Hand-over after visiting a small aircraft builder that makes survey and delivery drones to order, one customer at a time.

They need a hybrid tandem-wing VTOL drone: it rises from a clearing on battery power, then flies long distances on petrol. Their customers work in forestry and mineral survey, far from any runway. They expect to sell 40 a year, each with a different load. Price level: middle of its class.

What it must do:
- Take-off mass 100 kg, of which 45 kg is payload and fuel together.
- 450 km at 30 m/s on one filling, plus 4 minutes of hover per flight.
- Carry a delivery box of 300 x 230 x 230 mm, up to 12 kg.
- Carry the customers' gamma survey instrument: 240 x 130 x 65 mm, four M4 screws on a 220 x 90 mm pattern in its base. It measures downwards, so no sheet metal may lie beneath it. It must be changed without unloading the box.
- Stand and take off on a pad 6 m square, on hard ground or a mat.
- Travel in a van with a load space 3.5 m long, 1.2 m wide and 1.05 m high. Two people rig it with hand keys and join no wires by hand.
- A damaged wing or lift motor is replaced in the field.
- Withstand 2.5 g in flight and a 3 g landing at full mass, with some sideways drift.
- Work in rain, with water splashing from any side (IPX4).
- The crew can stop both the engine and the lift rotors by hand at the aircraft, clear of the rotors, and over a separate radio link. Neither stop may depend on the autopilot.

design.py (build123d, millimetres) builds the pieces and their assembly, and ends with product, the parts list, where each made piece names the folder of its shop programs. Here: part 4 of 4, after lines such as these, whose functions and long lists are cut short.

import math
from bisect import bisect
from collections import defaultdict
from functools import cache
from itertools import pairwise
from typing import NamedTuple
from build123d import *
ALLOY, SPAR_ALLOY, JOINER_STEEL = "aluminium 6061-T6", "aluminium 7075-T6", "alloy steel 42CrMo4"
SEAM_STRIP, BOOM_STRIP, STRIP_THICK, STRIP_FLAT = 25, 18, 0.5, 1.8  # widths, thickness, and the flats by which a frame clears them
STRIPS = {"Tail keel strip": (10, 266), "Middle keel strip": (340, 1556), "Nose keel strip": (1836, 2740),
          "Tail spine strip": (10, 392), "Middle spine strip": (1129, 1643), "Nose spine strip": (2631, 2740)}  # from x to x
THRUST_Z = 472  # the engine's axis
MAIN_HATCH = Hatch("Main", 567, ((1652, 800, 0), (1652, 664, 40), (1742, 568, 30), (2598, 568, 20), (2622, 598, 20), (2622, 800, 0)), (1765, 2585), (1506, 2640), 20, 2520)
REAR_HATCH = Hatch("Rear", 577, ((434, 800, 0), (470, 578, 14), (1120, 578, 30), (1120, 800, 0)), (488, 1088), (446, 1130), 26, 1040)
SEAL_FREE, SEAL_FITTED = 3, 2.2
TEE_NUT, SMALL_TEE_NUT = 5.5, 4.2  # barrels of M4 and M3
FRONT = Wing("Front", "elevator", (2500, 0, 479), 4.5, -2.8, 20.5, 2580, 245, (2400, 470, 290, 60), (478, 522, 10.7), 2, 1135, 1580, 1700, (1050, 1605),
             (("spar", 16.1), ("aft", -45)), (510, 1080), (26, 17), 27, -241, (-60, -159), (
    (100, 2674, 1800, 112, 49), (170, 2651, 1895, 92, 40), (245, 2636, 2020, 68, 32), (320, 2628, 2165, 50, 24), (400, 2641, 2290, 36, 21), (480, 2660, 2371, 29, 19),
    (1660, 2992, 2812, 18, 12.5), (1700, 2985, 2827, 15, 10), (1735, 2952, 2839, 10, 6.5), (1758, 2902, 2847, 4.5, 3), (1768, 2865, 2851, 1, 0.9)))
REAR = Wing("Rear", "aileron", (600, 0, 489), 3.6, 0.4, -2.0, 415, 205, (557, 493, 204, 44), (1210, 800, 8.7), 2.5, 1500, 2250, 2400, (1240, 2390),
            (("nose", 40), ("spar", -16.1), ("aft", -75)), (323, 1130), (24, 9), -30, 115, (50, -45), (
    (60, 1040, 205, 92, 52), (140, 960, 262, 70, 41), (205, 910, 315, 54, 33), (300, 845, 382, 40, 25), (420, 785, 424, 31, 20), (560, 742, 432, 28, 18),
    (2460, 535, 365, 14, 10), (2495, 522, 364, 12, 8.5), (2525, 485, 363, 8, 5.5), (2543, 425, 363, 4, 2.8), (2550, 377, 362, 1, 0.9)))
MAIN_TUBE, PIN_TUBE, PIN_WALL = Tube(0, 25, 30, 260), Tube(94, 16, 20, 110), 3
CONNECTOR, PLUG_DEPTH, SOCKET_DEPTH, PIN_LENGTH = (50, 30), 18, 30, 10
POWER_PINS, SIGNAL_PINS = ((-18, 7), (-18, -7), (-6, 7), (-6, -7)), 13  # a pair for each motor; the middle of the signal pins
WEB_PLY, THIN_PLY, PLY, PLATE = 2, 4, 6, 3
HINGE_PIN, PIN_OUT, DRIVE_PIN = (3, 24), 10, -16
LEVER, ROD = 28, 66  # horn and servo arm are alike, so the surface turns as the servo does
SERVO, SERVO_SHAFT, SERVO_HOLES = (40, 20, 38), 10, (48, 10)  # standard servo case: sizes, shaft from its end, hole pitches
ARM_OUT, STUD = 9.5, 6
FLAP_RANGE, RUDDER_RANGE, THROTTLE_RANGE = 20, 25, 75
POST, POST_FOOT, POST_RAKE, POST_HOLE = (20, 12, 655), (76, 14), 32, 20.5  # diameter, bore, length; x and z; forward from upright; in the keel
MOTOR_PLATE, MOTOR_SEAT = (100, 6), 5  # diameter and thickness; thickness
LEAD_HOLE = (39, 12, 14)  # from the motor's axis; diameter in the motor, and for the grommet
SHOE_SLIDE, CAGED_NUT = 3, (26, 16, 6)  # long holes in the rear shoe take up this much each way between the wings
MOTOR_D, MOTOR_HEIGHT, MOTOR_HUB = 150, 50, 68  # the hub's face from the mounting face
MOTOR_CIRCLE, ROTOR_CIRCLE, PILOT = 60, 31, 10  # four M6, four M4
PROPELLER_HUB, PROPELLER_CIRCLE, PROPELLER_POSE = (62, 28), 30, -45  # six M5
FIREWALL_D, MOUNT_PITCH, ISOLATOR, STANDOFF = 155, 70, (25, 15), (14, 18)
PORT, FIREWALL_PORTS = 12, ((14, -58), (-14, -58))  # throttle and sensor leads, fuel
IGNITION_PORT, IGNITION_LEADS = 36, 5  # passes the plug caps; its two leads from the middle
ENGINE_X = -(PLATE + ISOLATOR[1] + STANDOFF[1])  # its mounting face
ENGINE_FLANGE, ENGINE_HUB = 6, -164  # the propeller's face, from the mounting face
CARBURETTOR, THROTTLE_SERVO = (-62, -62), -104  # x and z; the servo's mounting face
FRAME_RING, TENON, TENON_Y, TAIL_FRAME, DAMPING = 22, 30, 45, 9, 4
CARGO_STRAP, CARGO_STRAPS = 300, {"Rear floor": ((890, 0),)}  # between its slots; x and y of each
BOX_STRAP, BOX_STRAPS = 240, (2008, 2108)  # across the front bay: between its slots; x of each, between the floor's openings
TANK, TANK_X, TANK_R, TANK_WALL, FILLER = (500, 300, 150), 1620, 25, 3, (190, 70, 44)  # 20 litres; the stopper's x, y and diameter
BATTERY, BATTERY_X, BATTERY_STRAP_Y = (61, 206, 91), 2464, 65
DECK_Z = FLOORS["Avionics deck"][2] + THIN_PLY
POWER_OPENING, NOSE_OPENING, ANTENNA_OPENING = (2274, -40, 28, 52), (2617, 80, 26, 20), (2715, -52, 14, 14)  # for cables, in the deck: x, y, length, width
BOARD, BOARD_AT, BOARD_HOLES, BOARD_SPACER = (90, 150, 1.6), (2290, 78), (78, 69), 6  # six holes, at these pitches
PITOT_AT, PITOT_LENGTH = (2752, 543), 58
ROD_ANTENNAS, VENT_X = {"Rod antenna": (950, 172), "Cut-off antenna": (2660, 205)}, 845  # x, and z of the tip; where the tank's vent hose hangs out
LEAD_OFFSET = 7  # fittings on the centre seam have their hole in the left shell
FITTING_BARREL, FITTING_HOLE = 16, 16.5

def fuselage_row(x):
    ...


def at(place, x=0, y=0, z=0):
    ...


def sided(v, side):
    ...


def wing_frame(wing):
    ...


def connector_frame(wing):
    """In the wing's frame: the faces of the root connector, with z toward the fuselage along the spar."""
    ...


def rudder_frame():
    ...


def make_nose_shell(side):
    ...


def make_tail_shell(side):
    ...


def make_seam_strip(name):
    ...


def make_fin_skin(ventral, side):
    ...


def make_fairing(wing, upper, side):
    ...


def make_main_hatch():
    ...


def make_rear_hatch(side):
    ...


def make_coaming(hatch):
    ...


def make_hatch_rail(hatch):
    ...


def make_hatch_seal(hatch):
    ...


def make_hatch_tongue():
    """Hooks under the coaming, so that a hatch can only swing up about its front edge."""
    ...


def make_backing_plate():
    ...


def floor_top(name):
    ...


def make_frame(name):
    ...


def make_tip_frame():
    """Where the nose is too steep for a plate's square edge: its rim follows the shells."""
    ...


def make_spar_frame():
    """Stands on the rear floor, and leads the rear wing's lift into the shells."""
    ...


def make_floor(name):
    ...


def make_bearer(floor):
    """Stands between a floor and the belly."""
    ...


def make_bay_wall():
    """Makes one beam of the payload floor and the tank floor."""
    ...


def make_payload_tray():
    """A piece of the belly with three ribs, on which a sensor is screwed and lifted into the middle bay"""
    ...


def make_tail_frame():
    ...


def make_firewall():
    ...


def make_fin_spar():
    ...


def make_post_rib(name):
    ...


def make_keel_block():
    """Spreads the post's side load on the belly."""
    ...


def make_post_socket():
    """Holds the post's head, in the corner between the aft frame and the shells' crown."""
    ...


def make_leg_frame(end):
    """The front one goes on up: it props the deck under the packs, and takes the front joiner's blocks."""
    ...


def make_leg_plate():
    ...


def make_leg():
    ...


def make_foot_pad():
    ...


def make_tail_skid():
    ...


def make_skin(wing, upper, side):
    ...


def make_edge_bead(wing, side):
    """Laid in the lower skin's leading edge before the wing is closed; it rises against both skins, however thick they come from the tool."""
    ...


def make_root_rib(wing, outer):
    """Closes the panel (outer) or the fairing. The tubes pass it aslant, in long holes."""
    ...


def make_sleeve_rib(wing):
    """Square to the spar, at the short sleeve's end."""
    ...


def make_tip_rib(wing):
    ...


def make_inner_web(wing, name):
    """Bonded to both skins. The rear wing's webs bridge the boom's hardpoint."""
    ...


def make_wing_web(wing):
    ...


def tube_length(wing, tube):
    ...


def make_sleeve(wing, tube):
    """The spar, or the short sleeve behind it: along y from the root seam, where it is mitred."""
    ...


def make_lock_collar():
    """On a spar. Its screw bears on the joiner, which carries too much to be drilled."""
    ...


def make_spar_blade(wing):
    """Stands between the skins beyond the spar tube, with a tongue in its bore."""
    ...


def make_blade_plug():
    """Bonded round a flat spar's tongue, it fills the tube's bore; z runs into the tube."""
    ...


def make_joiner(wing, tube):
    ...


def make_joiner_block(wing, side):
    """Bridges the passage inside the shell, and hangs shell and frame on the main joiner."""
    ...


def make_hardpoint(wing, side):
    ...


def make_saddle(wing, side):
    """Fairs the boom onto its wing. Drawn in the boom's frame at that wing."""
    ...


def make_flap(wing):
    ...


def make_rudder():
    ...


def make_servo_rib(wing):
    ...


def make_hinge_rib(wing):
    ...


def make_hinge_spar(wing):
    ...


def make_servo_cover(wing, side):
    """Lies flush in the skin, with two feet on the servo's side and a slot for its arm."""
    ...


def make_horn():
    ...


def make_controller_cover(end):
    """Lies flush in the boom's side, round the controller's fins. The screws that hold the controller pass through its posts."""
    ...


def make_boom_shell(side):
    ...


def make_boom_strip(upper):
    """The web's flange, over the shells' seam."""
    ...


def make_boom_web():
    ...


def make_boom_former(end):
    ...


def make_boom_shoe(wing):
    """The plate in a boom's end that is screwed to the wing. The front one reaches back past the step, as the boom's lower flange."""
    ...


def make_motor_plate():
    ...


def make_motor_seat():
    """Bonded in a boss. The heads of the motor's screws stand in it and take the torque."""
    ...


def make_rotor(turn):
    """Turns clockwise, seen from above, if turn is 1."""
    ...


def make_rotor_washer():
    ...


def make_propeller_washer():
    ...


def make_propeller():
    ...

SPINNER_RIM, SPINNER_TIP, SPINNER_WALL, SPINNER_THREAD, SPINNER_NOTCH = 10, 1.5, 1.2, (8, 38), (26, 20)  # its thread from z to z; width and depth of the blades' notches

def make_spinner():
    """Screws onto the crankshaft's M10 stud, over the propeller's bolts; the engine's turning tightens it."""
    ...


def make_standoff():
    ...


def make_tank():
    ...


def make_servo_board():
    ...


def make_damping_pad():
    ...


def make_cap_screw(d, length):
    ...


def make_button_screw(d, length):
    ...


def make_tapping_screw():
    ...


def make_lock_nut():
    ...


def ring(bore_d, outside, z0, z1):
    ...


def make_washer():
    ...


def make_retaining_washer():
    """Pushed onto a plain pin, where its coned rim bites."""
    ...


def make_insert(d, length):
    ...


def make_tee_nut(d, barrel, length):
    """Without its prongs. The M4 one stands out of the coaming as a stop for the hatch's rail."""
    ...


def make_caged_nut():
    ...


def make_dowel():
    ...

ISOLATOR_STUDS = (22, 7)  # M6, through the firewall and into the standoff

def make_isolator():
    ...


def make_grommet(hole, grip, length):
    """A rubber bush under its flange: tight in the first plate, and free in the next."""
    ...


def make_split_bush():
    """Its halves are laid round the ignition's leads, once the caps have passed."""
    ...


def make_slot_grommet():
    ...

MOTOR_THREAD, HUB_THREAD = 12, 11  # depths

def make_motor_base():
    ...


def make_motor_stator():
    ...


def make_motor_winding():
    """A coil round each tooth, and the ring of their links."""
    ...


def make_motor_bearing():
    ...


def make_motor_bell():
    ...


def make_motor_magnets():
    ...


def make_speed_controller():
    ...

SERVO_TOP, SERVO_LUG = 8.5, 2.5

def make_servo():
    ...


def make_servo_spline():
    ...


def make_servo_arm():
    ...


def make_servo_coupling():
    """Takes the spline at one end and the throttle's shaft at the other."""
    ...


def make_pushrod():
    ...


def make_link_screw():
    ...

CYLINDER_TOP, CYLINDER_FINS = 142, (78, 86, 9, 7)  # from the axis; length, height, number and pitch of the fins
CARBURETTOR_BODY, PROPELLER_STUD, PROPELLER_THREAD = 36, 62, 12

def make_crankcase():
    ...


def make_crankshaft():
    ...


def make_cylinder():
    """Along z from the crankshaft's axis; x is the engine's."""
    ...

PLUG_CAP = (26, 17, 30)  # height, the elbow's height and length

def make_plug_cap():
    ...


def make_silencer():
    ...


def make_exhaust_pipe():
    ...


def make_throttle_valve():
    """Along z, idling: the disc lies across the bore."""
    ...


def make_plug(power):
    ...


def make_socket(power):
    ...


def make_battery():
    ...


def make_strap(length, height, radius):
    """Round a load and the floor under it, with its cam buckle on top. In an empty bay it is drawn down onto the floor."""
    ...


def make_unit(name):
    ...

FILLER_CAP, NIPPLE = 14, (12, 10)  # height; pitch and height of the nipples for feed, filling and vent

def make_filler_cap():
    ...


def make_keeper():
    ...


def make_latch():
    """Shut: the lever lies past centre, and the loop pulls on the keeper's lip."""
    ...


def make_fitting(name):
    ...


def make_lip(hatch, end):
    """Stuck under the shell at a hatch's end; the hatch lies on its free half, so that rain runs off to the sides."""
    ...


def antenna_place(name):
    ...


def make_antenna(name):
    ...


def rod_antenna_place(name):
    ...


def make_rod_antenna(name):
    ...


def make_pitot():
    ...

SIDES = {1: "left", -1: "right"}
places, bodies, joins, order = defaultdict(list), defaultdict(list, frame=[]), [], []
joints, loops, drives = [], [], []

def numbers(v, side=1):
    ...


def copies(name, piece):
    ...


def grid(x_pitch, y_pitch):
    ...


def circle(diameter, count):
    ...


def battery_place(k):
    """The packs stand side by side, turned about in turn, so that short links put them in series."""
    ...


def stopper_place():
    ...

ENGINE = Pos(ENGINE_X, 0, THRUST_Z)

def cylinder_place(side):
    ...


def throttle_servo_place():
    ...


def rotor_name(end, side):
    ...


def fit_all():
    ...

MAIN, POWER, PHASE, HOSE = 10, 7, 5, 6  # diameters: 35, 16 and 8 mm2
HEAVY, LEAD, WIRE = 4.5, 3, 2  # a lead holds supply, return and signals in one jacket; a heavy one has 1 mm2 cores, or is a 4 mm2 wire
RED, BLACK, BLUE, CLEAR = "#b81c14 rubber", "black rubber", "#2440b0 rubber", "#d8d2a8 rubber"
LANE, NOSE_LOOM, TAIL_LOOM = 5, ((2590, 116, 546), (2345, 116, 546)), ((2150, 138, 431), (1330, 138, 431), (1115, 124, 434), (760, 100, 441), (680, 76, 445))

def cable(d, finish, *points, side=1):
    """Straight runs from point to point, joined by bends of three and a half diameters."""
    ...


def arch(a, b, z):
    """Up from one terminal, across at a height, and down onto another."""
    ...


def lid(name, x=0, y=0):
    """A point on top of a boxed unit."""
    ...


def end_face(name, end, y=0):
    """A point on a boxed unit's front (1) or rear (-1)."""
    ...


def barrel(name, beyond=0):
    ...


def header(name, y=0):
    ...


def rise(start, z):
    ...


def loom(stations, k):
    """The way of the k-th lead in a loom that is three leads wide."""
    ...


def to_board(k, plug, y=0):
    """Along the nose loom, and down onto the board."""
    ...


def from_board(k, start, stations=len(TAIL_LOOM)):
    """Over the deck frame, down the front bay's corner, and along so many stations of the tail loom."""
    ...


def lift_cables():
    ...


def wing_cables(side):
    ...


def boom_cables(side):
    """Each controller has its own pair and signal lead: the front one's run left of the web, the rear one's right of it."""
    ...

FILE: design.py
def port(k, x, aside=0):
    return Vector(x, FIREWALL_PORTS[k][0], THRUST_Z + FIREWALL_PORTS[k][1] + aside)


def tail_cables():
    cables, socket = [], wing_frame(REAR) * connector_frame(REAR)
    for k, side in enumerate(SIDES):
        corner, end = (sided(at(socket, SIGNAL_PINS, 0, SOCKET_DEPTH + reach), side) for reach in (90, 0))
        cables.append(cable(HEAVY, BLUE, *from_board(8 - 2 * k, header(f"{SIDES[side]} rear")), (560, 60, 455), (corner.X + 4, side * 30 + 10, 470), corner, end))
    servo, throttle = rudder_frame() * Pos(ROD + SERVO_SHAFT, SERVO_TOP - PLATE - SERVO[2]), throttle_servo_place() * Pos(SERVO_SHAFT, SERVO[1] / 2, -20)
    cables += [cable(HEAVY, BLUE, *from_board(5, header("rudder")), (420, 62, 452), (310, 40, 470), at(servo, y=-150), servo.position),
               cable(HEAVY, BLUE, *from_board(4, header("throttle")), (420, 55, 446), (260, 45, 446), port(0, 70, -2), port(0, -30, -2), at(throttle, y=26, z=90), at(throttle, y=26), throttle.position),
               cable(LEAD, RED, *from_board(0, header("ignition")), (590, 10, 421), end_face("Ignition module", 1, 10)),
               cable(LEAD, BLACK, end_face("Ignition module", -1) + (0, 0, 5), (420, 0, 426), (370, 36, 430), (260, 36, 440), port(0, 70, 2.3), port(0, -65, 2.3), port(0, -65, 21))]
    for side in SIDES:
        cap, start = at(cylinder_place(side), PLUG_CAP[2], 0, CYLINDER_TOP + PLUG_CAP[1]), end_face("Ignition module", -1, side * 18) + (0, 0, 5)
        bush = [(x, side * IGNITION_LEADS, THRUST_Z) for x in (70, -26)]
        cables.append(cable(HOSE, "stainless steel", start, start + (-40, 0, 0), (350, side * 28, 490), (200, side * 28, 490), *bush, (-26, cap.Y, cap.Z), cap))
    return cables

def fuel_lines():
    """The tank is filled from outside and vents outside, so its stopper stays shut."""
    vent, feed, fill = (at(stopper_place(), 0, k * NIPPLE[0], FILLER_CAP + NIPPLE[1]) for k in (-1, 0, 1))
    cock, coupling, belly = barrel("Fuel cock", -8), barrel("Filling coupling", 45), fuselage_row(VENT_X)[1]
    inlet, outlet = (cock + (k * FITTING_BARREL / 2, 0, 0) for k in (1, -1))

    def aft(nipple, x):
        return *rise(nipple, 672), (1650, nipple.Y, 672), (1550, nipple.Y, 642), (x, nipple.Y, 642)

    return [cable(HOSE, CLEAR, *aft(feed, 1270), inlet + (30, 0, 0), inlet), cable(8, CLEAR, *aft(fill, coupling.X), coupling, barrel("Filling coupling")),
            cable(HOSE, CLEAR, outlet, outlet + (-20, 0, 0), (1120, 125, 535), (700, 80, 530), (420, 60, 520), (250, 40, 505), (150, -14, 450), port(1, 70), port(1, ENGINE_X + CARBURETTOR[0] + CARBURETTOR_BODY / 2)),
            cable(4, CLEAR, *aft(vent, 1200), (1200, 30, 389), (VENT_X + 100, 30, 389), (VENT_X, LEAD_OFFSET, 389), (VENT_X, LEAD_OFFSET, belly - 30), (VENT_X + 25, LEAD_OFFSET, belly - 85))]


def avionics_cables():
    def up_from(name, x, y):
        """From a fitting in the nose, up through the deck."""
        spot = Vector(NOSE_OPENING[0] + x, NOSE_OPENING[1] + y, 462)
        return [barrel(name), barrel(name, 18), spot]

    def nose_lead(d, finish, k, points, plug, y=0):
        lane = to_board(k, plug, y)
        return cable(d, finish, *points[:-1], *rise(points[-1], lane[0].Z), *lane[1:])

    cables = [nose_lead(HEAVY, RED, 0, up_from("Stop button", -4, 5), "stop"), nose_lead(HEAVY, RED, 1, up_from("Key switch", 6, 5), "battery", 3.6),
              cable(HEAVY, RED, *up_from("Key switch", 0, -5)[:2], *arch(up_from("Key switch", 0, -5)[2], lid("Avionics battery", 0, 38), 544)),
              nose_lead(HEAVY, BLACK, 2, [lid("Avionics battery", -8, 28)], "battery", -3.6), nose_lead(HEAVY, BLACK, 3, [lid("Autopilot", -40)], "autopilot"),
              nose_lead(LEAD, RED, 4, [lid("Cut-off receiver", -14)], "cut-off"),
              cable(LEAD, BLACK, end_face("Cut-off receiver", 1), (*ANTENNA_OPENING[:2], DECK_Z + 7), (*ANTENNA_OPENING[:2], 450),
                    *rise(at(rod_antenna_place("Cut-off antenna"), y=LEAD_OFFSET), 450)[::-1]),
              cable(HEAVY, RED, *rise(lid("Avionics battery", 8, 28), NOSE_LOOM[0][2]), *loom(NOSE_LOOM[:1], 5), *rise(lid("Converter", 26, -4), NOSE_LOOM[0][2])[::-1]),
              cable(LEAD, RED, *arch(lid("Converter", -30, 12), header("backup"), 554)), cable(LEAD, RED, *arch(header("contactor"), lid("Contactor", 0, 13), 574)),
              cable(LEAD, BLACK, *arch(header("sensor"), lid("Fuse box", 38, 26), 556)),
              cable(LEAD, BLACK, *arch(lid("Autopilot", -10, 14), lid("Data radio", -10), 539)), cable(LEAD, BLACK, *arch(lid("Autopilot", -10, -14), lid("Airspeed sensor", -6), 539)),
              cable(4, CLEAR, *rise(lid("Airspeed sensor", 6), PITOT_AT[1]), (PITOT_AT[0] - 30, LEAD_OFFSET - 2, PITOT_AT[1]), (PITOT_AT[0] + 10, LEAD_OFFSET - 2, PITOT_AT[1]))]
    for k in range(4):  # the packs' thermistors
        start = at(battery_place(k), 0, BATTERY[1] / 2, 56)
        cables.append(cable(WIRE, BLACK, start, start + (0, 9 + 2 * k, 0), (2330, start.Y + 9 + 2 * k, start.Z), *rise(header("packs", 2.5 * k - 2.5), start.Z)[::-1]))
    sender, belly = at(stopper_place(), 14, 0, FILLER_CAP), lid("Belly socket")
    riser, branch = loom([(1905, *TAIL_LOOM[0][1:])], 7)[0], loom([(belly.X, *TAIL_LOOM[0][1:])], 3)[0]
    cables += [cable(LEAD, BLACK, *from_board(7, header("fuel"), 1), *arch(riser, sender, 648)), cable(LEAD, BLUE, *arch(header("cargo"), lid("Cargo socket"), 530)),
               cable(LEAD, BLUE, *from_board(3, header("belly"), 1), branch, *rise(belly, branch.Z)[::-1])]
    for name, start, nose_lane, lane in (("Heading antenna", lid("Autopilot", -28, 14), 6, 9), ("Satellite antenna", lid("Autopilot", -20, 14), 7, 10), ("Rod antenna", lid("Data radio", -26), 8, 1)):
        first, last = loom(NOSE_LOOM, nose_lane)
        riser = loom([(1320 if name == "Heading antenna" else 1240, *TAIL_LOOM[0][1:])], lane)[0]
        if name == "Rod antenna":
            foot = at(rod_antenna_place(name), y=LEAD_OFFSET)
            end = [(1170, 45, 389), (1100, 45, 389), *rise(foot, 389)[::-1]]
        else:
            foot = at(antenna_place(name), y=LEAD_OFFSET)
            end = [(riser.X, 50, 655), *rise(foot, 655)[::-1]]
        cables.append(cable(LEAD, BLACK, *rise(start, first.Z), first, last, *from_board(lane, last, 1)[2:], riser, *end))
    return cables


def all_cables():
    return lift_cables() + tail_cables() + fuel_lines() + avionics_cables() + [c for side in SIDES for c in wing_cables(side) + boom_cables(side)]


# ---------------------------------------------------------------- What the pieces are
GREY = "#bcc1c7 paint"
# Material and finish by the last words of a name; what is not listed is plywood
MATERIALS = [
    (("shell", "skin", "hatch", "fairing"), "PC", GREY), (("saddle", "cover", "Rudder", "Foot pad", "Tail skid", "Payload tray"), "PA12", GREY), (("block", "Post socket", "Blade plug", "Tip frame"), "PA12", "dark grey plastic"),
    (("Elevator", "Aileron"), "spruce", GREY), (("Leg",), SPAR_ALLOY, GREY), (("Firewall", "Rotor washer"), ALLOY, "#17181a paint"),
    (("main joiner",), JOINER_STEEL, "zinc steel"), (("sleeve", "joiner", "blade", "Leg plate"), SPAR_ALLOY, "aluminium"),
    (("hardpoint", "servo rib", "hinge rib", "Horn", "shoe", "seat", "plate", "tongue", "washer", "Standoff", "collar"), ALLOY, "aluminium"),
    (("Tank",), "HDPE", "#26272a plastic"), (("Servo board",), "FR4", "green plastic"), (("seal", "Damping pad"), "foam", "black rubber"), (("",), "plywood", "#2e2f31 paint"),
]


def thread(male, d, start, end):
    return {"male": male, "d": d, "pitch": {3: 0.5, 4: 0.7, 5: 0.8, 6: 1, 10: 1.5}[d], "from": numbers(start), "to": numbers(end)}


def tapped(d, spots, z0, z1):
    return [thread(False, d, at(spot, z=z0), at(spot, z=z1)) for spot in spots]


def unit(name, finish, material, grams, threads=()):
    return {"bought": name, "finish": finish, "material": material, "grams": grams, **({"threads": list(threads)} if threads else {})}


def bought_pieces():
    motor = "brushless outrunner motor 150 mm, 24S, 65 rpm/V, 10 kW peak"
    engine = "petrol motor, two-stroke opposed twin 222 cm3, 16 kW, with carburettor and silencers"
    servo, latch = "digital servo 7.4 V, 6 N m, 6 A at stall, sealed to IP67", "over-centre toggle latch 24 mm with keeper"
    connector, signal = "blind-mate connector {}, 4 x 150 A, 2 x 10 A and 10 signal pins", "blind-mate connector {}, 2 x 10 A and 10 signal pins"
    rotor, glass = "carbon rotor 36 inch, {}, balanced, rated 5500 rpm", "cured glass-epoxy strip {} x " + str(STRIP_THICK)
    bracket = [ENGINE.inverse() * throttle_servo_place() * Pos(X=SERVO[0] / 2 - SERVO_SHAFT) * hole for hole in grid(*SERVO_HOLES)]
    stud = ENGINE_HUB - PROPELLER_STUD
    pieces = {
        "Motor base": unit(motor, "#17181a paint", "aluminium", 290, tapped(6, circle(MOTOR_CIRCLE, 4), 0, -MOTOR_THREAD)),
        "Motor stator": unit(motor, "steel", "electrical steel", 530), "Motor winding": unit(motor, "copper", "copper", 340), "Motor bearing": unit(motor, "steel", "bearing steel", 39),
        "Motor bell": unit(motor, "#17181a paint", "aluminium", 320, tapped(4, circle(ROTOR_CIRCLE, 4), -MOTOR_HUB, HUB_THREAD - MOTOR_HUB)),
        "Motor magnets": unit(motor, "nickel", "steel", 200),
        "Speed controller": unit("brushless speed controller 24S, 150 A, potted, with finned heat sink, keyed plugs and telemetry", "#17181a paint", "aluminium", 330),
        "Servo": unit(servo, "black plastic", "aluminium", 72), "Servo spline": unit(servo, "steel", "steel", 3),
        "Servo arm": unit("splined arm 28, 25 teeth", "aluminium", "aluminium", 3, tapped(3, [Pos(X=LEVER)], PLATE + ARM_OUT, 2 * PLATE + ARM_OUT)),
        "Servo coupling": unit("splined shaft coupling 25 teeth to 6", "aluminium", "aluminium", 3),
        "Pushrod": unit(f"pushrod M3 with two rod ends, {ROD} between centres", "black plastic", "stainless steel", 6),
        "Link screw": unit("shoulder screw 4 x 6, M3", "stainless steel", "stainless steel", 1, [thread(True, 3, (0, 0, -STUD), (0, 0, -STUD - PLATE))]),
        "Crankcase": unit(engine, "aluminium", "aluminium", 2250, tapped(3, bracket, 0, PLATE)),
        "Crankshaft": unit(engine, "aluminium", "steel", 550, tapped(5, circle(PROPELLER_CIRCLE, 6), ENGINE_HUB, ENGINE_HUB + PROPELLER_THREAD) + [thread(True, PILOT, (0, 0, stud + 27), (0, 0, stud))]),
        "Cylinder": unit(engine, "aluminium", "aluminium", 880), "Plug cap": unit(engine, "stainless steel", "stainless steel", 45), "Silencer": unit(engine, "aluminium", "aluminium", 170),
        "Exhaust pipe": unit(engine, "black rubber", "silicone", 20), "Throttle valve": unit(engine, "brass", "brass", 12),
        "Isolator": unit("rubber bobbin mount 25 x 15, M6 steel studs 22 and 7 long", "black rubber", "steel and rubber", 26,
                         [thread(True, 6, (0, 0, 0), (0, 0, -ISOLATOR_STUDS[0])), thread(True, 6, (0, 0, ISOLATOR[1]), (0, 0, ISOLATOR[1] + ISOLATOR_STUDS[1]))]),
        "Plug": unit(connector.format("plug"), "black plastic", "PA6", 65), "Socket": unit(connector.format("socket"), "black plastic", "PA6", 85),
        "Signal plug": unit(signal.format("plug"), "black plastic", "PA6", 25), "Signal socket": unit(signal.format("socket"), "black plastic", "PA6", 35),
        **{f"{turn.title()} rotor": unit(rotor.format(turn), "#2b2d30 paint", "carbon fibre", 230) for turn in ("clockwise", "anticlockwise")},
        "Propeller": unit("laminated beech pusher propeller 31 inch, balanced, rated 8000 rpm", "beech", "beech", 330),
        "Spinner": unit("aluminium spinner 66 mm, M10", "polished aluminium", "aluminium", 90, tapped(PILOT, [Pos()], *SPINNER_THREAD)),
        **{f"{wing.name} spar tube": unit("roll-wrapped carbon tube 30 x 25.4, 200 GPa, cut to length and drilled", "#1c1d1f plastic", "carbon fibre", round(0.32 * tube_length(wing, MAIN_TUBE)))
           for wing in (FRONT, REAR)},
        "Fin post": unit("roll-wrapped carbon tube {} x {}, {} long".format(*POST), "#1c1d1f plastic", "carbon fibre", 205),
        **{name: unit(glass.format(SEAM_STRIP), "#c9cfb0 plastic", "glass fibre", round(0.023 * (x1 - x0))) for name, (x0, x1) in STRIPS.items()},
        **{f"{name} boom strip": unit(glass.format(BOOM_STRIP), "#c9cfb0 plastic", "glass fibre", 21) for name in ("Upper", "Lower")},
        **{f"{hand} {kind} edge bead": unit("foaming epoxy resin, 400 kg/m3", "#c9cfb0 plastic", "epoxy resin foam", grams) for hand in ("Left", "Right") for kind, grams in (("front", 21), ("rear", 29))},
        "Lift battery": unit("lithium polymer battery 6S 22.2 V 22 Ah 25C, with protection, thermistor and finger-safe 500 A sockets", "#3a3c40 plastic", "battery", 2500),
        "Battery strap": unit("webbing strap 25 mm with cam buckle, 0.8 m", "black fabric", "fabric", 40), "Tank strap": unit("webbing strap 25 mm with cam buckle, 1.5 m", "#f07818 fabric", "fabric", 60),
        "Cargo strap": unit("webbing strap 25 mm with cam buckle, 1.4 m", "black fabric", "fabric", 55),
        "Box strap": unit("webbing strap 25 mm with cam buckle, 1.4 m", "black fabric", "fabric", 55),
        "Filler cap": unit("expanding NBR tank stopper 44, with feed, filling and vent nipples, filtered weighted pickup and 5 V level sender", "black rubber", "rubber", 105),
        "Filling coupling": unit("dry-break fuelling coupling, panel type", "aluminium", "aluminium", 25), "Fuel cock": unit("fuel cock, panel type", "aluminium", "aluminium", 30),
        "Stop button": unit("latching stop button 16 mm, two normally closed 5 A contacts, sealed", "#c0281e plastic", "PA6", 25),
        "Key switch": unit("sealed key switch 16 mm, 50 A", "stainless steel", "stainless steel", 45),
        "Cut-off receiver": unit("flight termination receiver 5 V with its own link and two normally closed 5 A relay contacts", "black plastic", "ABS", 28),
        **{f"{name} socket": unit("payload socket 7.4 V 3 A with serial pins", "black plastic", "PA6", 10) for name in ("Cargo", "Belly")},
        "Fuse box": unit("covered distribution box 120 V 600 A, with four 150 A fuses and isolated voltage and current sensors", "black plastic", "PA6", 230),
        "Autopilot": unit("autopilot 5 V with three inertial sensors, barometer and two satellite receivers", "#c8641e paint", "aluminium", 110),
        "Data radio": unit("data radio 5 V 1 W", "aluminium", "aluminium", 60), "Airspeed sensor": unit("differential pressure sensor 5 V", "black plastic", "ABS", 8),
        "Avionics battery": unit("lithium polymer battery 2S 7.4 V 5 Ah 25C, with 60 A protection and thermistor", "#2850a0 plastic", "battery", 230),
        "Converter": unit("isolated twin converter 60 to 110 V in, 8.2 V 8 A and 8.2 V 3 A out, current-limited, with input fuses", "aluminium", "aluminium", 160),
        "Contactor": unit("sealed contactor 120 V 500 A with precharge and covered terminals, 7.4 V coil", "black plastic", "PA6", 340),
        "Arming plug": unit("finger-safe arming plug 120 V 500 A with 400 A slow fuse", "#c0281e plastic", "PA6", 110), "Ignition module": unit("twin capacitor ignition 7.4 V 1 A with speed output", "aluminium", "aluminium", 160),
        "Latch": unit(latch, "stainless steel", "stainless steel", 24), "Keeper": unit(latch, "stainless steel", "stainless steel", 5),
        "Satellite antenna": unit("satellite antenna 56 mm", "black plastic", "ABS", 35), "Heading antenna": unit("satellite antenna 72 mm", "#d0d3d6 plastic", "ABS", 45),
        "Rod antenna": unit("whip antenna 900 MHz", "black plastic", "ABS", 25),
        "Cut-off antenna": unit("whip antenna to suit the flight termination receiver", "black plastic", "ABS", 25), "Pitot tube": unit("pitot tube 6 mm", "aluminium", "aluminium", 8),
        "Small tee nut": unit("tee nut M3 x 4", "zinc steel", "steel", 1, tapped(3, [Pos()], THIN_PLY - 0.2, -1)),
        "Tee nut": unit("tee nut M4 x 8", "zinc steel", "steel", 2, tapped(4, [Pos()], PLY + SEAL_FITTED, -1)),
        "Firewall grommet": unit("rubber grommet for a 12 hole, 12 long", "black rubber", "rubber", 1), "Motor grommet": unit("rubber grommet for a 14 hole, 11 long", "black rubber", "rubber", 1),
        "Slot grommet": unit("rubber grommet for a {} x {} slot".format(*FRONT.slot), "black rubber", "rubber", 1),
        "Split bush": unit("split rubber bush for a 36 hole and two 6 leads", "black rubber", "rubber", 6), "Board spacer": unit("spacer 3.2 x 6 x 6", "black plastic", "PA6", 0.2),
        "Caged nut": unit("caged nut M6, floating 3 each way", "zinc steel", "steel", 9, tapped(6, [Pos()], 0, -CAGED_NUT[2])),
        "Retaining washer": unit("push-on retaining washer for a 3 shaft", "blackened steel", "spring steel", 0.2),
        **{f"{name} lip": unit("self-adhesive EPDM strip 16 x 2", "black rubber", "rubber", 15) for name in ("Main front", "Main rear", "Rear front")},
        "Tapping screw": {"bought": "TAPPING 2.9x9.5"}, "Lock nut M6": {"bought": "ISO7040 M6"}, "Washer M6": {"bought": "ISO7089 M6"},
        "Insert M4": {"bought": "INSERT M4x8"}, "Hinge pin": {"bought": "ISO2338 {}x{}".format(*HINGE_PIN)},
    }
    for name in places:
        for kind, standard in (("Cap screw", "ISO4762"), ("Button screw", "ISO7380")):
            if name.startswith(kind):
                pieces[name] = {"bought": name.replace(kind, standard), "finish": "stainless steel" if kind == "Button screw" else "blackened steel"}
    return pieces


def made_piece(name):
    material, finish = next(row[1:] for row in MATERIALS if name.endswith(row[0]))
    return {"folder": name.lower().replace(" ", "_"), "material": material, "finish": finish}


def flight():
    def rotors(turns):
        return {rotor_name(end, side): 360 * turns for end in (0, 1) for side in SIDES}

    def controls(pitch, roll, yaw):
        return {"left elevator servo": pitch, "right elevator servo": pitch, "left aileron servo": roll, "right aileron servo": -roll, "rudder servo": yaw}

    return [{"move": controls(FLAP_RANGE, FLAP_RANGE, RUDDER_RANGE), "seconds": 0.6}, {"move": controls(-FLAP_RANGE, -FLAP_RANGE, -RUDDER_RANGE), "seconds": 0.8},
            {"move": {**controls(0, 0, 0), **rotors(1), "pusher": 360}, "seconds": 0.8}, {"move": {**rotors(5), "pusher": 1080, "throttle": 15}, "seconds": 1.4, "steady": True},
            {"move": {**rotors(8), "pusher": 2880, "throttle": THROTTLE_RANGE, **controls(8, 0, 0)}, "seconds": 1.4, "steady": True},
            {"move": {"pusher": 5040, "throttle": 50, **controls(0, 12, 10)}, "seconds": 1.4, "steady": True}]


if __name__ == "__main__":
    fit_all()
    assembly = Compound(children=[
        *copies("Left nose shell", make_nose_shell(1)),  # Left nose shell
        *copies("Left tail shell", make_tail_shell(1)),  # Left tail shell
        *copies("Left rear hatch", make_rear_hatch(1)),  # Left rear hatch
        *copies("Left boom shell", make_boom_shell(1)),  # Left boom shell
        *copies("Left fin skin", make_fin_skin(False, 1)),  # Left fin skin
        *copies("Left ventral skin", make_fin_skin(True, 1)),  # Left ventral skin
        *copies("Left front upper fairing", make_fairing(FRONT, True, 1)),  # Left front upper fairing
        *copies("Left front lower fairing", make_fairing(FRONT, False, 1)),  # Left front lower fairing
        *copies("Left front upper skin", make_skin(FRONT, True, 1)),  # Left front upper skin
        *copies("Left front lower skin", make_skin(FRONT, False, 1)),  # Left front lower skin
        *copies("Left front edge bead", make_edge_bead(FRONT, 1)),  # Left front edge bead
        *copies("Left front joiner block", make_joiner_block(FRONT, 1)),  # Left front joiner block
        *copies("Left elevator cover", make_servo_cover(FRONT, 1)),  # Left elevator cover
        *copies("Left front hardpoint", make_hardpoint(FRONT, 1)),  # Left front hardpoint
        *copies("Left front saddle", make_saddle(FRONT, 1)),  # Left front saddle
        *copies("Left rear upper fairing", make_fairing(REAR, True, 1)),  # Left rear upper fairing
        *copies("Left rear lower fairing", make_fairing(REAR, False, 1)),  # Left rear lower fairing
        *copies("Left rear upper skin", make_skin(REAR, True, 1)),  # Left rear upper skin
        *copies("Left rear lower skin", make_skin(REAR, False, 1)),  # Left rear lower skin
        *copies("Left rear edge bead", make_edge_bead(REAR, 1)),  # Left rear edge bead
        *copies("Left rear joiner block", make_joiner_block(REAR, 1)),  # Left rear joiner block
        *copies("Left aileron cover", make_servo_cover(REAR, 1)),  # Left aileron cover
        *copies("Left rear hardpoint", make_hardpoint(REAR, 1)),  # Left rear hardpoint
        *copies("Left rear saddle", make_saddle(REAR, 1)),  # Left rear saddle
        *copies("Right nose shell", make_nose_shell(-1)),  # Right nose shell
        *copies("Right tail shell", make_tail_shell(-1)),  # Right tail shell
        *copies("Right rear hatch", make_rear_hatch(-1)),  # Right rear hatch
        *copies("Right boom shell", make_boom_shell(-1)),  # Right boom shell
        *copies("Right fin skin", make_fin_skin(False, -1)),  # Right fin skin
        *copies("Right ventral skin", make_fin_skin(True, -1)),  # Right ventral skin
        *copies("Right front upper fairing", make_fairing(FRONT, True, -1)),  # Right front upper fairing
        *copies("Right front lower fairing", make_fairing(FRONT, False, -1)),  # Right front lower fairing
        *copies("Right front upper skin", make_skin(FRONT, True, -1)),  # Right front upper skin
        *copies("Right front lower skin", make_skin(FRONT, False, -1)),  # Right front lower skin
        *copies("Right front edge bead", make_edge_bead(FRONT, -1)),  # Right front edge bead
        *copies("Right front joiner block", make_joiner_block(FRONT, -1)),  # Right front joiner block
        *copies("Right elevator cover", make_servo_cover(FRONT, -1)),  # Right elevator cover
        *copies("Right front hardpoint", make_hardpoint(FRONT, -1)),  # Right front hardpoint
        *copies("Right front saddle", make_saddle(FRONT, -1)),  # Right front saddle
        *copies("Right rear upper fairing", make_fairing(REAR, True, -1)),  # Right rear upper fairing
        *copies("Right rear lower fairing", make_fairing(REAR, False, -1)),  # Right rear lower fairing
        *copies("Right rear upper skin", make_skin(REAR, True, -1)),  # Right rear upper skin
        *copies("Right rear lower skin", make_skin(REAR, False, -1)),  # Right rear lower skin
        *copies("Right rear edge bead", make_edge_bead(REAR, -1)),  # Right rear edge bead
        *copies("Right rear joiner block", make_joiner_block(REAR, -1)),  # Right rear joiner block
        *copies("Right aileron cover", make_servo_cover(REAR, -1)),  # Right aileron cover
        *copies("Right rear hardpoint", make_hardpoint(REAR, -1)),  # Right rear hardpoint
        *copies("Right rear saddle", make_saddle(REAR, -1)),  # Right rear saddle
        *copies("Main hatch", make_main_hatch()),  # Main hatch
        *copies("Main coaming", make_coaming(MAIN_HATCH)),  # Main coaming
        *copies("Main hatch rail", make_hatch_rail(MAIN_HATCH)),  # Main hatch rail
        *copies("Main seal", make_hatch_seal(MAIN_HATCH)),  # Main seal
        *copies("Rear coaming", make_coaming(REAR_HATCH)),  # Rear coaming
        *copies("Rear hatch rail", make_hatch_rail(REAR_HATCH)),  # Rear hatch rail
        *copies("Rear seal", make_hatch_seal(REAR_HATCH)),  # Rear seal
        *copies("Hatch tongue", make_hatch_tongue()),  # Hatch tongue
        *copies("Backing plate", make_backing_plate()),  # Backing plate
        *copies("Tail keel strip", make_seam_strip("Tail keel strip")),  # Tail keel strip
        *copies("Middle keel strip", make_seam_strip("Middle keel strip")),  # Middle keel strip
        *copies("Nose keel strip", make_seam_strip("Nose keel strip")),  # Nose keel strip
        *copies("Tail spine strip", make_seam_strip("Tail spine strip")),  # Tail spine strip
        *copies("Middle spine strip", make_seam_strip("Middle spine strip")),  # Middle spine strip
        *copies("Nose spine strip", make_seam_strip("Nose spine strip")),  # Nose spine strip
        *copies("Fin frame", make_frame("Fin frame")),  # Fin frame
        *copies("Aft frame", make_frame("Aft frame")),  # Aft frame
        *copies("Bay frame", make_frame("Bay frame")),  # Bay frame
        *copies("Tank frame", make_frame("Tank frame")),  # Tank frame
        *copies("Tail joint frame", make_frame("Tail joint frame")),  # Tail joint frame
        *copies("Nose joint frame", make_frame("Nose joint frame")),  # Nose joint frame
        *copies("Middle frame", make_frame("Middle frame")),  # Middle frame
        *copies("Deck frame", make_frame("Deck frame")),  # Deck frame
        *copies("Nose frame", make_frame("Nose frame")),  # Nose frame
        *copies("Tip frame", make_tip_frame()),  # Tip frame
        *copies("Spar frame", make_spar_frame()),  # Spar frame
        *copies("Rear floor", make_floor("Rear floor")),  # Rear floor
        *copies("Payload floor", make_floor("Payload floor")),  # Payload floor
        *copies("Tank floor", make_floor("Tank floor")),  # Tank floor
        *copies("Cargo floor", make_floor("Cargo floor")),  # Cargo floor
        *copies("Avionics deck", make_floor("Avionics deck")),  # Avionics deck
        *copies("Bearer", make_bearer("Rear floor")),  # Bearer
        *copies("Cargo bearer", make_bearer("Cargo floor")),  # Cargo bearer
        *copies("Bay wall", make_bay_wall()),  # Bay wall
        *copies("Payload tray", make_payload_tray()),  # Payload tray
        *copies("Tail frame", make_tail_frame()),  # Tail frame
        *copies("Firewall", make_firewall()),  # Firewall
        *copies("Fin spar", make_fin_spar()),  # Fin spar
        *copies("Fin post", ring(POST[1], POST[0], 0, POST[2])),  # Fin post
        *copies("Lower ventral rib", make_post_rib("Lower")),  # Lower ventral rib
        *copies("Middle ventral rib", make_post_rib("Middle")),  # Middle ventral rib
        *copies("Upper ventral rib", make_post_rib("Upper")),  # Upper ventral rib
        *copies("Keel block", make_keel_block()),  # Keel block
        *copies("Post socket", make_post_socket()),  # Post socket
        *copies("Front leg frame", make_leg_frame(1)),  # Front leg frame
        *copies("Rear leg frame", make_leg_frame(-1)),  # Rear leg frame
        *copies("Leg plate", make_leg_plate()),  # Leg plate
        *copies("Leg", make_leg()),  # Leg
        *copies("Foot pad", make_foot_pad()),  # Foot pad
        *copies("Tail skid", make_tail_skid()),  # Tail skid
        *copies("Front fairing rib", make_root_rib(FRONT, False)),  # Front fairing rib
        *copies("Front root rib", make_root_rib(FRONT, True)),  # Front root rib
        *copies("Front sleeve rib", make_sleeve_rib(FRONT)),  # Front sleeve rib
        *copies("Front tip rib", make_tip_rib(FRONT)),  # Front tip rib
        *copies("Front web", make_wing_web(FRONT)),  # Front web
        *copies("Front spar web", make_inner_web(FRONT, "spar")),  # Front spar web
        *copies("Front aft web", make_inner_web(FRONT, "aft")),  # Front aft web
        *copies("Front spar tube", make_sleeve(FRONT, MAIN_TUBE)),  # Front spar tube
        *copies("Front sleeve", make_sleeve(FRONT, PIN_TUBE)),  # Front sleeve
        *copies("Front main joiner", make_joiner(FRONT, MAIN_TUBE)),  # Front main joiner
        *copies("Front incidence joiner", make_joiner(FRONT, PIN_TUBE)),  # Front incidence joiner
        *copies("Front spar blade", make_spar_blade(FRONT)),  # Front spar blade
        *copies("Elevator", make_flap(FRONT)),  # Elevator
        *copies("Rear fairing rib", make_root_rib(REAR, False)),  # Rear fairing rib
        *copies("Rear root rib", make_root_rib(REAR, True)),  # Rear root rib
        *copies("Rear sleeve rib", make_sleeve_rib(REAR)),  # Rear sleeve rib
        *copies("Rear tip rib", make_tip_rib(REAR)),  # Rear tip rib
        *copies("Rear web", make_wing_web(REAR)),  # Rear web
        *copies("Rear nose web", make_inner_web(REAR, "nose")),  # Rear nose web
        *copies("Rear spar web", make_inner_web(REAR, "spar")),  # Rear spar web
        *copies("Rear aft web", make_inner_web(REAR, "aft")),  # Rear aft web
        *copies("Rear spar tube", make_sleeve(REAR, MAIN_TUBE)),  # Rear spar tube
        *copies("Rear sleeve", make_sleeve(REAR, PIN_TUBE)),  # Rear sleeve
        *copies("Rear main joiner", make_joiner(REAR, MAIN_TUBE)),  # Rear main joiner
        *copies("Rear incidence joiner", make_joiner(REAR, PIN_TUBE)),  # Rear incidence joiner
        *copies("Rear spar blade", make_spar_blade(REAR)),  # Rear spar blade
        *copies("Aileron", make_flap(REAR)),  # Aileron
        *copies("Lock collar", make_lock_collar()),  # Lock collar
        *copies("Blade plug", make_blade_plug()),  # Blade plug
        *copies("Rudder", make_rudder()),  # Rudder
        *copies("Rudder cover", make_servo_cover(None, -1)),  # Rudder cover
        *copies("Elevator servo rib", make_servo_rib(FRONT)),  # Elevator servo rib
        *copies("Elevator hinge rib", make_hinge_rib(FRONT)),  # Elevator hinge rib
        *copies("Elevator hinge spar", make_hinge_spar(FRONT)),  # Elevator hinge spar
        *copies("Aileron servo rib", make_servo_rib(REAR)),  # Aileron servo rib
        *copies("Aileron hinge rib", make_hinge_rib(REAR)),  # Aileron hinge rib
        *copies("Aileron hinge spar", make_hinge_spar(REAR)),  # Aileron hinge spar
        *copies("Rudder servo rib", make_servo_rib(None)),  # Rudder servo rib
        *copies("Rudder hinge rib", make_hinge_rib(None)),  # Rudder hinge rib
        *copies("Rudder hinge spar", make_hinge_spar(None)),  # Rudder hinge spar
        *copies("Horn", make_horn()),  # Horn
        *copies("Front controller cover", make_controller_cover(0)),  # Front controller cover
        *copies("Rear controller cover", make_controller_cover(1)),  # Rear controller cover
        *copies("Boom web", make_boom_web()),  # Boom web
        *copies("Upper boom strip", make_boom_strip(True)),  # Upper boom strip
        *copies("Lower boom strip", make_boom_strip(False)),  # Lower boom strip
        *copies("Rear boom former", make_boom_former(0)),  # Rear boom former
        *copies("Front boom former", make_boom_former(1)),  # Front boom former
        *copies("Front boom shoe", make_boom_shoe(FRONT)),  # Front boom shoe
        *copies("Rear boom shoe", make_boom_shoe(REAR)),  # Rear boom shoe
        *copies("Motor seat", make_motor_seat()),  # Motor seat
        *copies("Motor plate", make_motor_plate()),  # Motor plate
        *copies("Clockwise rotor", make_rotor(1)),  # Clockwise rotor
        *copies("Anticlockwise rotor", make_rotor(-1)),  # Anticlockwise rotor
        *copies("Rotor washer", make_rotor_washer()),  # Rotor washer
        *copies("Propeller", make_propeller()),  # Propeller
        *copies("Propeller washer", make_propeller_washer()),  # Propeller washer
        *copies("Spinner", make_spinner()),  # Spinner
        *copies("Standoff", make_standoff()),  # Standoff
        *copies("Tank", make_tank()),  # Tank
        *copies("Servo board", make_servo_board()),  # Servo board
        *copies("Damping pad", make_damping_pad()),  # Damping pad
        *copies("Motor base", make_motor_base()),  # Motor base
        *copies("Motor stator", make_motor_stator()),  # Motor stator
        *copies("Motor winding", make_motor_winding()),  # Motor winding
        *copies("Motor bearing", make_motor_bearing()),  # Motor bearing
        *copies("Motor bell", make_motor_bell()),  # Motor bell
        *copies("Motor magnets", make_motor_magnets()),  # Motor magnets
        *copies("Speed controller", make_speed_controller()),  # Speed controller
        *copies("Servo", make_servo()),  # Servo
        *copies("Servo spline", make_servo_spline()),  # Servo spline
        *copies("Servo arm", make_servo_arm()),  # Servo arm
        *copies("Servo coupling", make_servo_coupling()),  # Servo coupling
        *copies("Pushrod", make_pushrod()),  # Pushrod
        *copies("Link screw", make_link_screw()),  # Link screw
        *copies("Crankcase", make_crankcase()),  # Crankcase
        *copies("Crankshaft", make_crankshaft()),  # Crankshaft
        *copies("Cylinder", make_cylinder()),  # Cylinder
        *copies("Plug cap", make_plug_cap()),  # Plug cap
        *copies("Silencer", make_silencer()),  # Silencer
        *copies("Exhaust pipe", make_exhaust_pipe()),  # Exhaust pipe
        *copies("Throttle valve", make_throttle_valve()),  # Throttle valve
        *copies("Isolator", make_isolator()),  # Isolator
        *copies("Plug", make_plug(True)),  # Plug
        *copies("Signal plug", make_plug(False)),  # Signal plug
        *copies("Socket", make_socket(True)),  # Socket
        *copies("Signal socket", make_socket(False)),  # Signal socket
        *copies("Lift battery", make_battery()),  # Lift battery
        *copies("Battery strap", make_strap(4 * BATTERY[0], BATTERY[2], 4)),  # Battery strap
        *copies("Tank strap", make_strap(TANK[0], TANK[2], TANK_R)),  # Tank strap
        *copies("Cargo strap", make_strap(CARGO_STRAP, 0, 0)),  # Cargo strap
        *copies("Box strap", make_strap(BOX_STRAP, 0, 0)),  # Box strap
        *copies("Filler cap", make_filler_cap()),  # Filler cap
        *copies("Autopilot", make_unit("Autopilot")),  # Autopilot
        *copies("Data radio", make_unit("Data radio")),  # Data radio
        *copies("Airspeed sensor", make_unit("Airspeed sensor")),  # Airspeed sensor
        *copies("Avionics battery", make_unit("Avionics battery")),  # Avionics battery
        *copies("Contactor", make_unit("Contactor")),  # Contactor
        *copies("Arming plug", make_unit("Arming plug")),  # Arming plug
        *copies("Converter", make_unit("Converter")),  # Converter
        *copies("Fuse box", make_unit("Fuse box")),  # Fuse box
        *copies("Cut-off receiver", make_unit("Cut-off receiver")),  # Cut-off receiver
        *copies("Cargo socket", make_unit("Cargo socket")),  # Cargo socket
        *copies("Belly socket", make_unit("Belly socket")),  # Belly socket
        *copies("Ignition module", make_unit("Ignition module")),  # Ignition module
        *copies("Latch", make_latch()),  # Latch
        *copies("Keeper", make_keeper()),  # Keeper
        *copies("Satellite antenna", make_antenna("Satellite antenna")),  # Satellite antenna
        *copies("Heading antenna", make_antenna("Heading antenna")),  # Heading antenna
        *copies("Rod antenna", make_rod_antenna("Rod antenna")),  # Rod antenna
        *copies("Cut-off antenna", make_rod_antenna("Cut-off antenna")),  # Cut-off antenna
        *copies("Pitot tube", make_pitot()),  # Pitot tube
        *copies("Stop button", make_fitting("Stop button")),  # Stop button
        *copies("Key switch", make_fitting("Key switch")),  # Key switch
        *copies("Filling coupling", make_fitting("Filling coupling")),  # Filling coupling
        *copies("Fuel cock", make_fitting("Fuel cock")),  # Fuel cock
        *copies("Cap screw M3x6", make_cap_screw(3, 6)),  # Cap screw M3x6
        *copies("Cap screw M3x12", make_cap_screw(3, 12)),  # Cap screw M3x12
        *copies("Cap screw M3x30", make_cap_screw(3, 30)),  # Cap screw M3x30
        *copies("Cap screw M4x12", make_cap_screw(4, 12)),  # Cap screw M4x12
        *copies("Cap screw M4x20", make_cap_screw(4, 20)),  # Cap screw M4x20
        *copies("Cap screw M4x30", make_cap_screw(4, 30)),  # Cap screw M4x30
        *copies("Cap screw M5x10", make_cap_screw(5, 10)),  # Cap screw M5x10
        *copies("Cap screw M5x40", make_cap_screw(5, 40)),  # Cap screw M5x40
        *copies("Cap screw M6x16", make_cap_screw(6, 16)),  # Cap screw M6x16
        *copies("Cap screw M6x45", make_cap_screw(6, 45)),  # Cap screw M6x45
        *copies("Button screw M3x8", make_button_screw(3, 8)),  # Button screw M3x8
        *copies("Button screw M6x20", make_button_screw(6, 20)),  # Button screw M6x20
        *copies("Tapping screw", make_tapping_screw()),  # Tapping screw
        *copies("Lock nut M6", make_lock_nut()),  # Lock nut M6
        *copies("Washer M6", make_washer()),  # Washer M6
        *copies("Insert M4", make_insert(4, 8)),  # Insert M4
        *copies("Caged nut", make_caged_nut()),  # Caged nut
        *copies("Board spacer", ring(3.2, 6, 0, BOARD_SPACER)),  # Board spacer
        *copies("Tee nut", make_tee_nut(4, TEE_NUT, PLY + SEAL_FITTED)),  # Tee nut
        *copies("Small tee nut", make_tee_nut(3, SMALL_TEE_NUT, THIN_PLY - 0.2)),  # Small tee nut
        *copies("Main front lip", make_lip(MAIN_HATCH, 1)),  # Main front lip
        *copies("Main rear lip", make_lip(MAIN_HATCH, -1)),  # Main rear lip
        *copies("Rear front lip", make_lip(REAR_HATCH, 1)),  # Rear front lip
        *copies("Firewall grommet", make_grommet(PORT, PLATE, PLATE + TAIL_FRAME)),  # Firewall grommet
        *copies("Motor grommet", make_grommet(LEAD_HOLE[2], MOTOR_SEAT, MOTOR_SEAT + MOTOR_PLATE[1] - 0.5)),  # Motor grommet
        *copies("Slot grommet", make_slot_grommet()),  # Slot grommet
        *copies("Split bush", make_split_bush()),  # Split bush
        *copies("Hinge pin", make_dowel()),  # Hinge pin
        *copies("Retaining washer", make_retaining_washer()),  # Retaining washer
    ])
    bought = bought_pieces()
    product = {
        "name": "Hybrid tandem-wing VTOL drone",
        "yearly": 40,
        "pieces": {name: bought.get(name) or made_piece(name) for name in places},
        "bodies": dict(bodies),
        "joins": joins,
        "joints": joints,
        "loops": loops,
        "drives": drives,
        "tools": [{"on": "Cargo floor-1", "at": [sum(BOX_STRAPS) / 2, 0, floor_top("Cargo floor") + 120], "payload_kg": 45}],  # payload and fuel together
        "carries": [{"on": ["Cargo floor-1"], "newtons": 440}, {"on": ["Payload tray-1"], "newtons": 440}],
        "balances": True,  # it flies
        # Lift rail: four 6S packs in series, 89 V, 220 A in hover, 500 A peak, in 35 mm2 through the arming plug with its 400 A slow fuse and the
        #   500 A contactor to the fuse box. Each motor (55 A in hover, 125 A peak) has its own 150 A fuse, 16 mm2 pair, 150 A pins at the front
        #   wing's root and at the boom, and 150 A controller, with three phase leads. No live metal is bare.
        # Servo rail: 2S pack, 7.4 V, 4 A on average, 36 A with all six servos stalled, charged by the converter's first output; through the key
        #   switch to the board. Each servo has its own 7.5 A fuse, 10 A plug and lead; the ignition and the payload sockets have 3 A fuses.
        # Essential rail: 7.4 V, 1 A, through diodes from the 2S pack and from the converter's second output, so that either may fail. It feeds the
        #   contactor's coil (own fuse) and a 5 V regulator for autopilot, radio, cut-off receiver and sensors.
        # Stop: the button on the nose and the cut-off receiver each break the coil's and the ignition's plus leads, whatever the autopilot does.
        #   The autopilot switches each of them by a transistor. The fuel cock shuts the feed.
        # Signals, to the autopilot by the board: lift voltage and current from the fuse box, four pack thermistors, fuel level, 2S voltage, engine
        #   speed, each boom's controllers (two commands, telemetry), payload. Direct: radio, airspeed sensor, both satellite antennas.
        #   Ignition to both spark plugs and the crankshaft's sensor; radio to the rod antenna; cut-off receiver to its own antenna under the nose.
        # Hoses: pitot to sensor; filling coupling to tank; tank through the cock to the carburettor; tank vent.
        "cables": all_cables(),
        "order": order,
        "show": flight(),
        "spec": {"size": [None, 5100, 930], "grams": 55000},  # 100 kg at take-off, less 45 kg of payload and fuel
    }
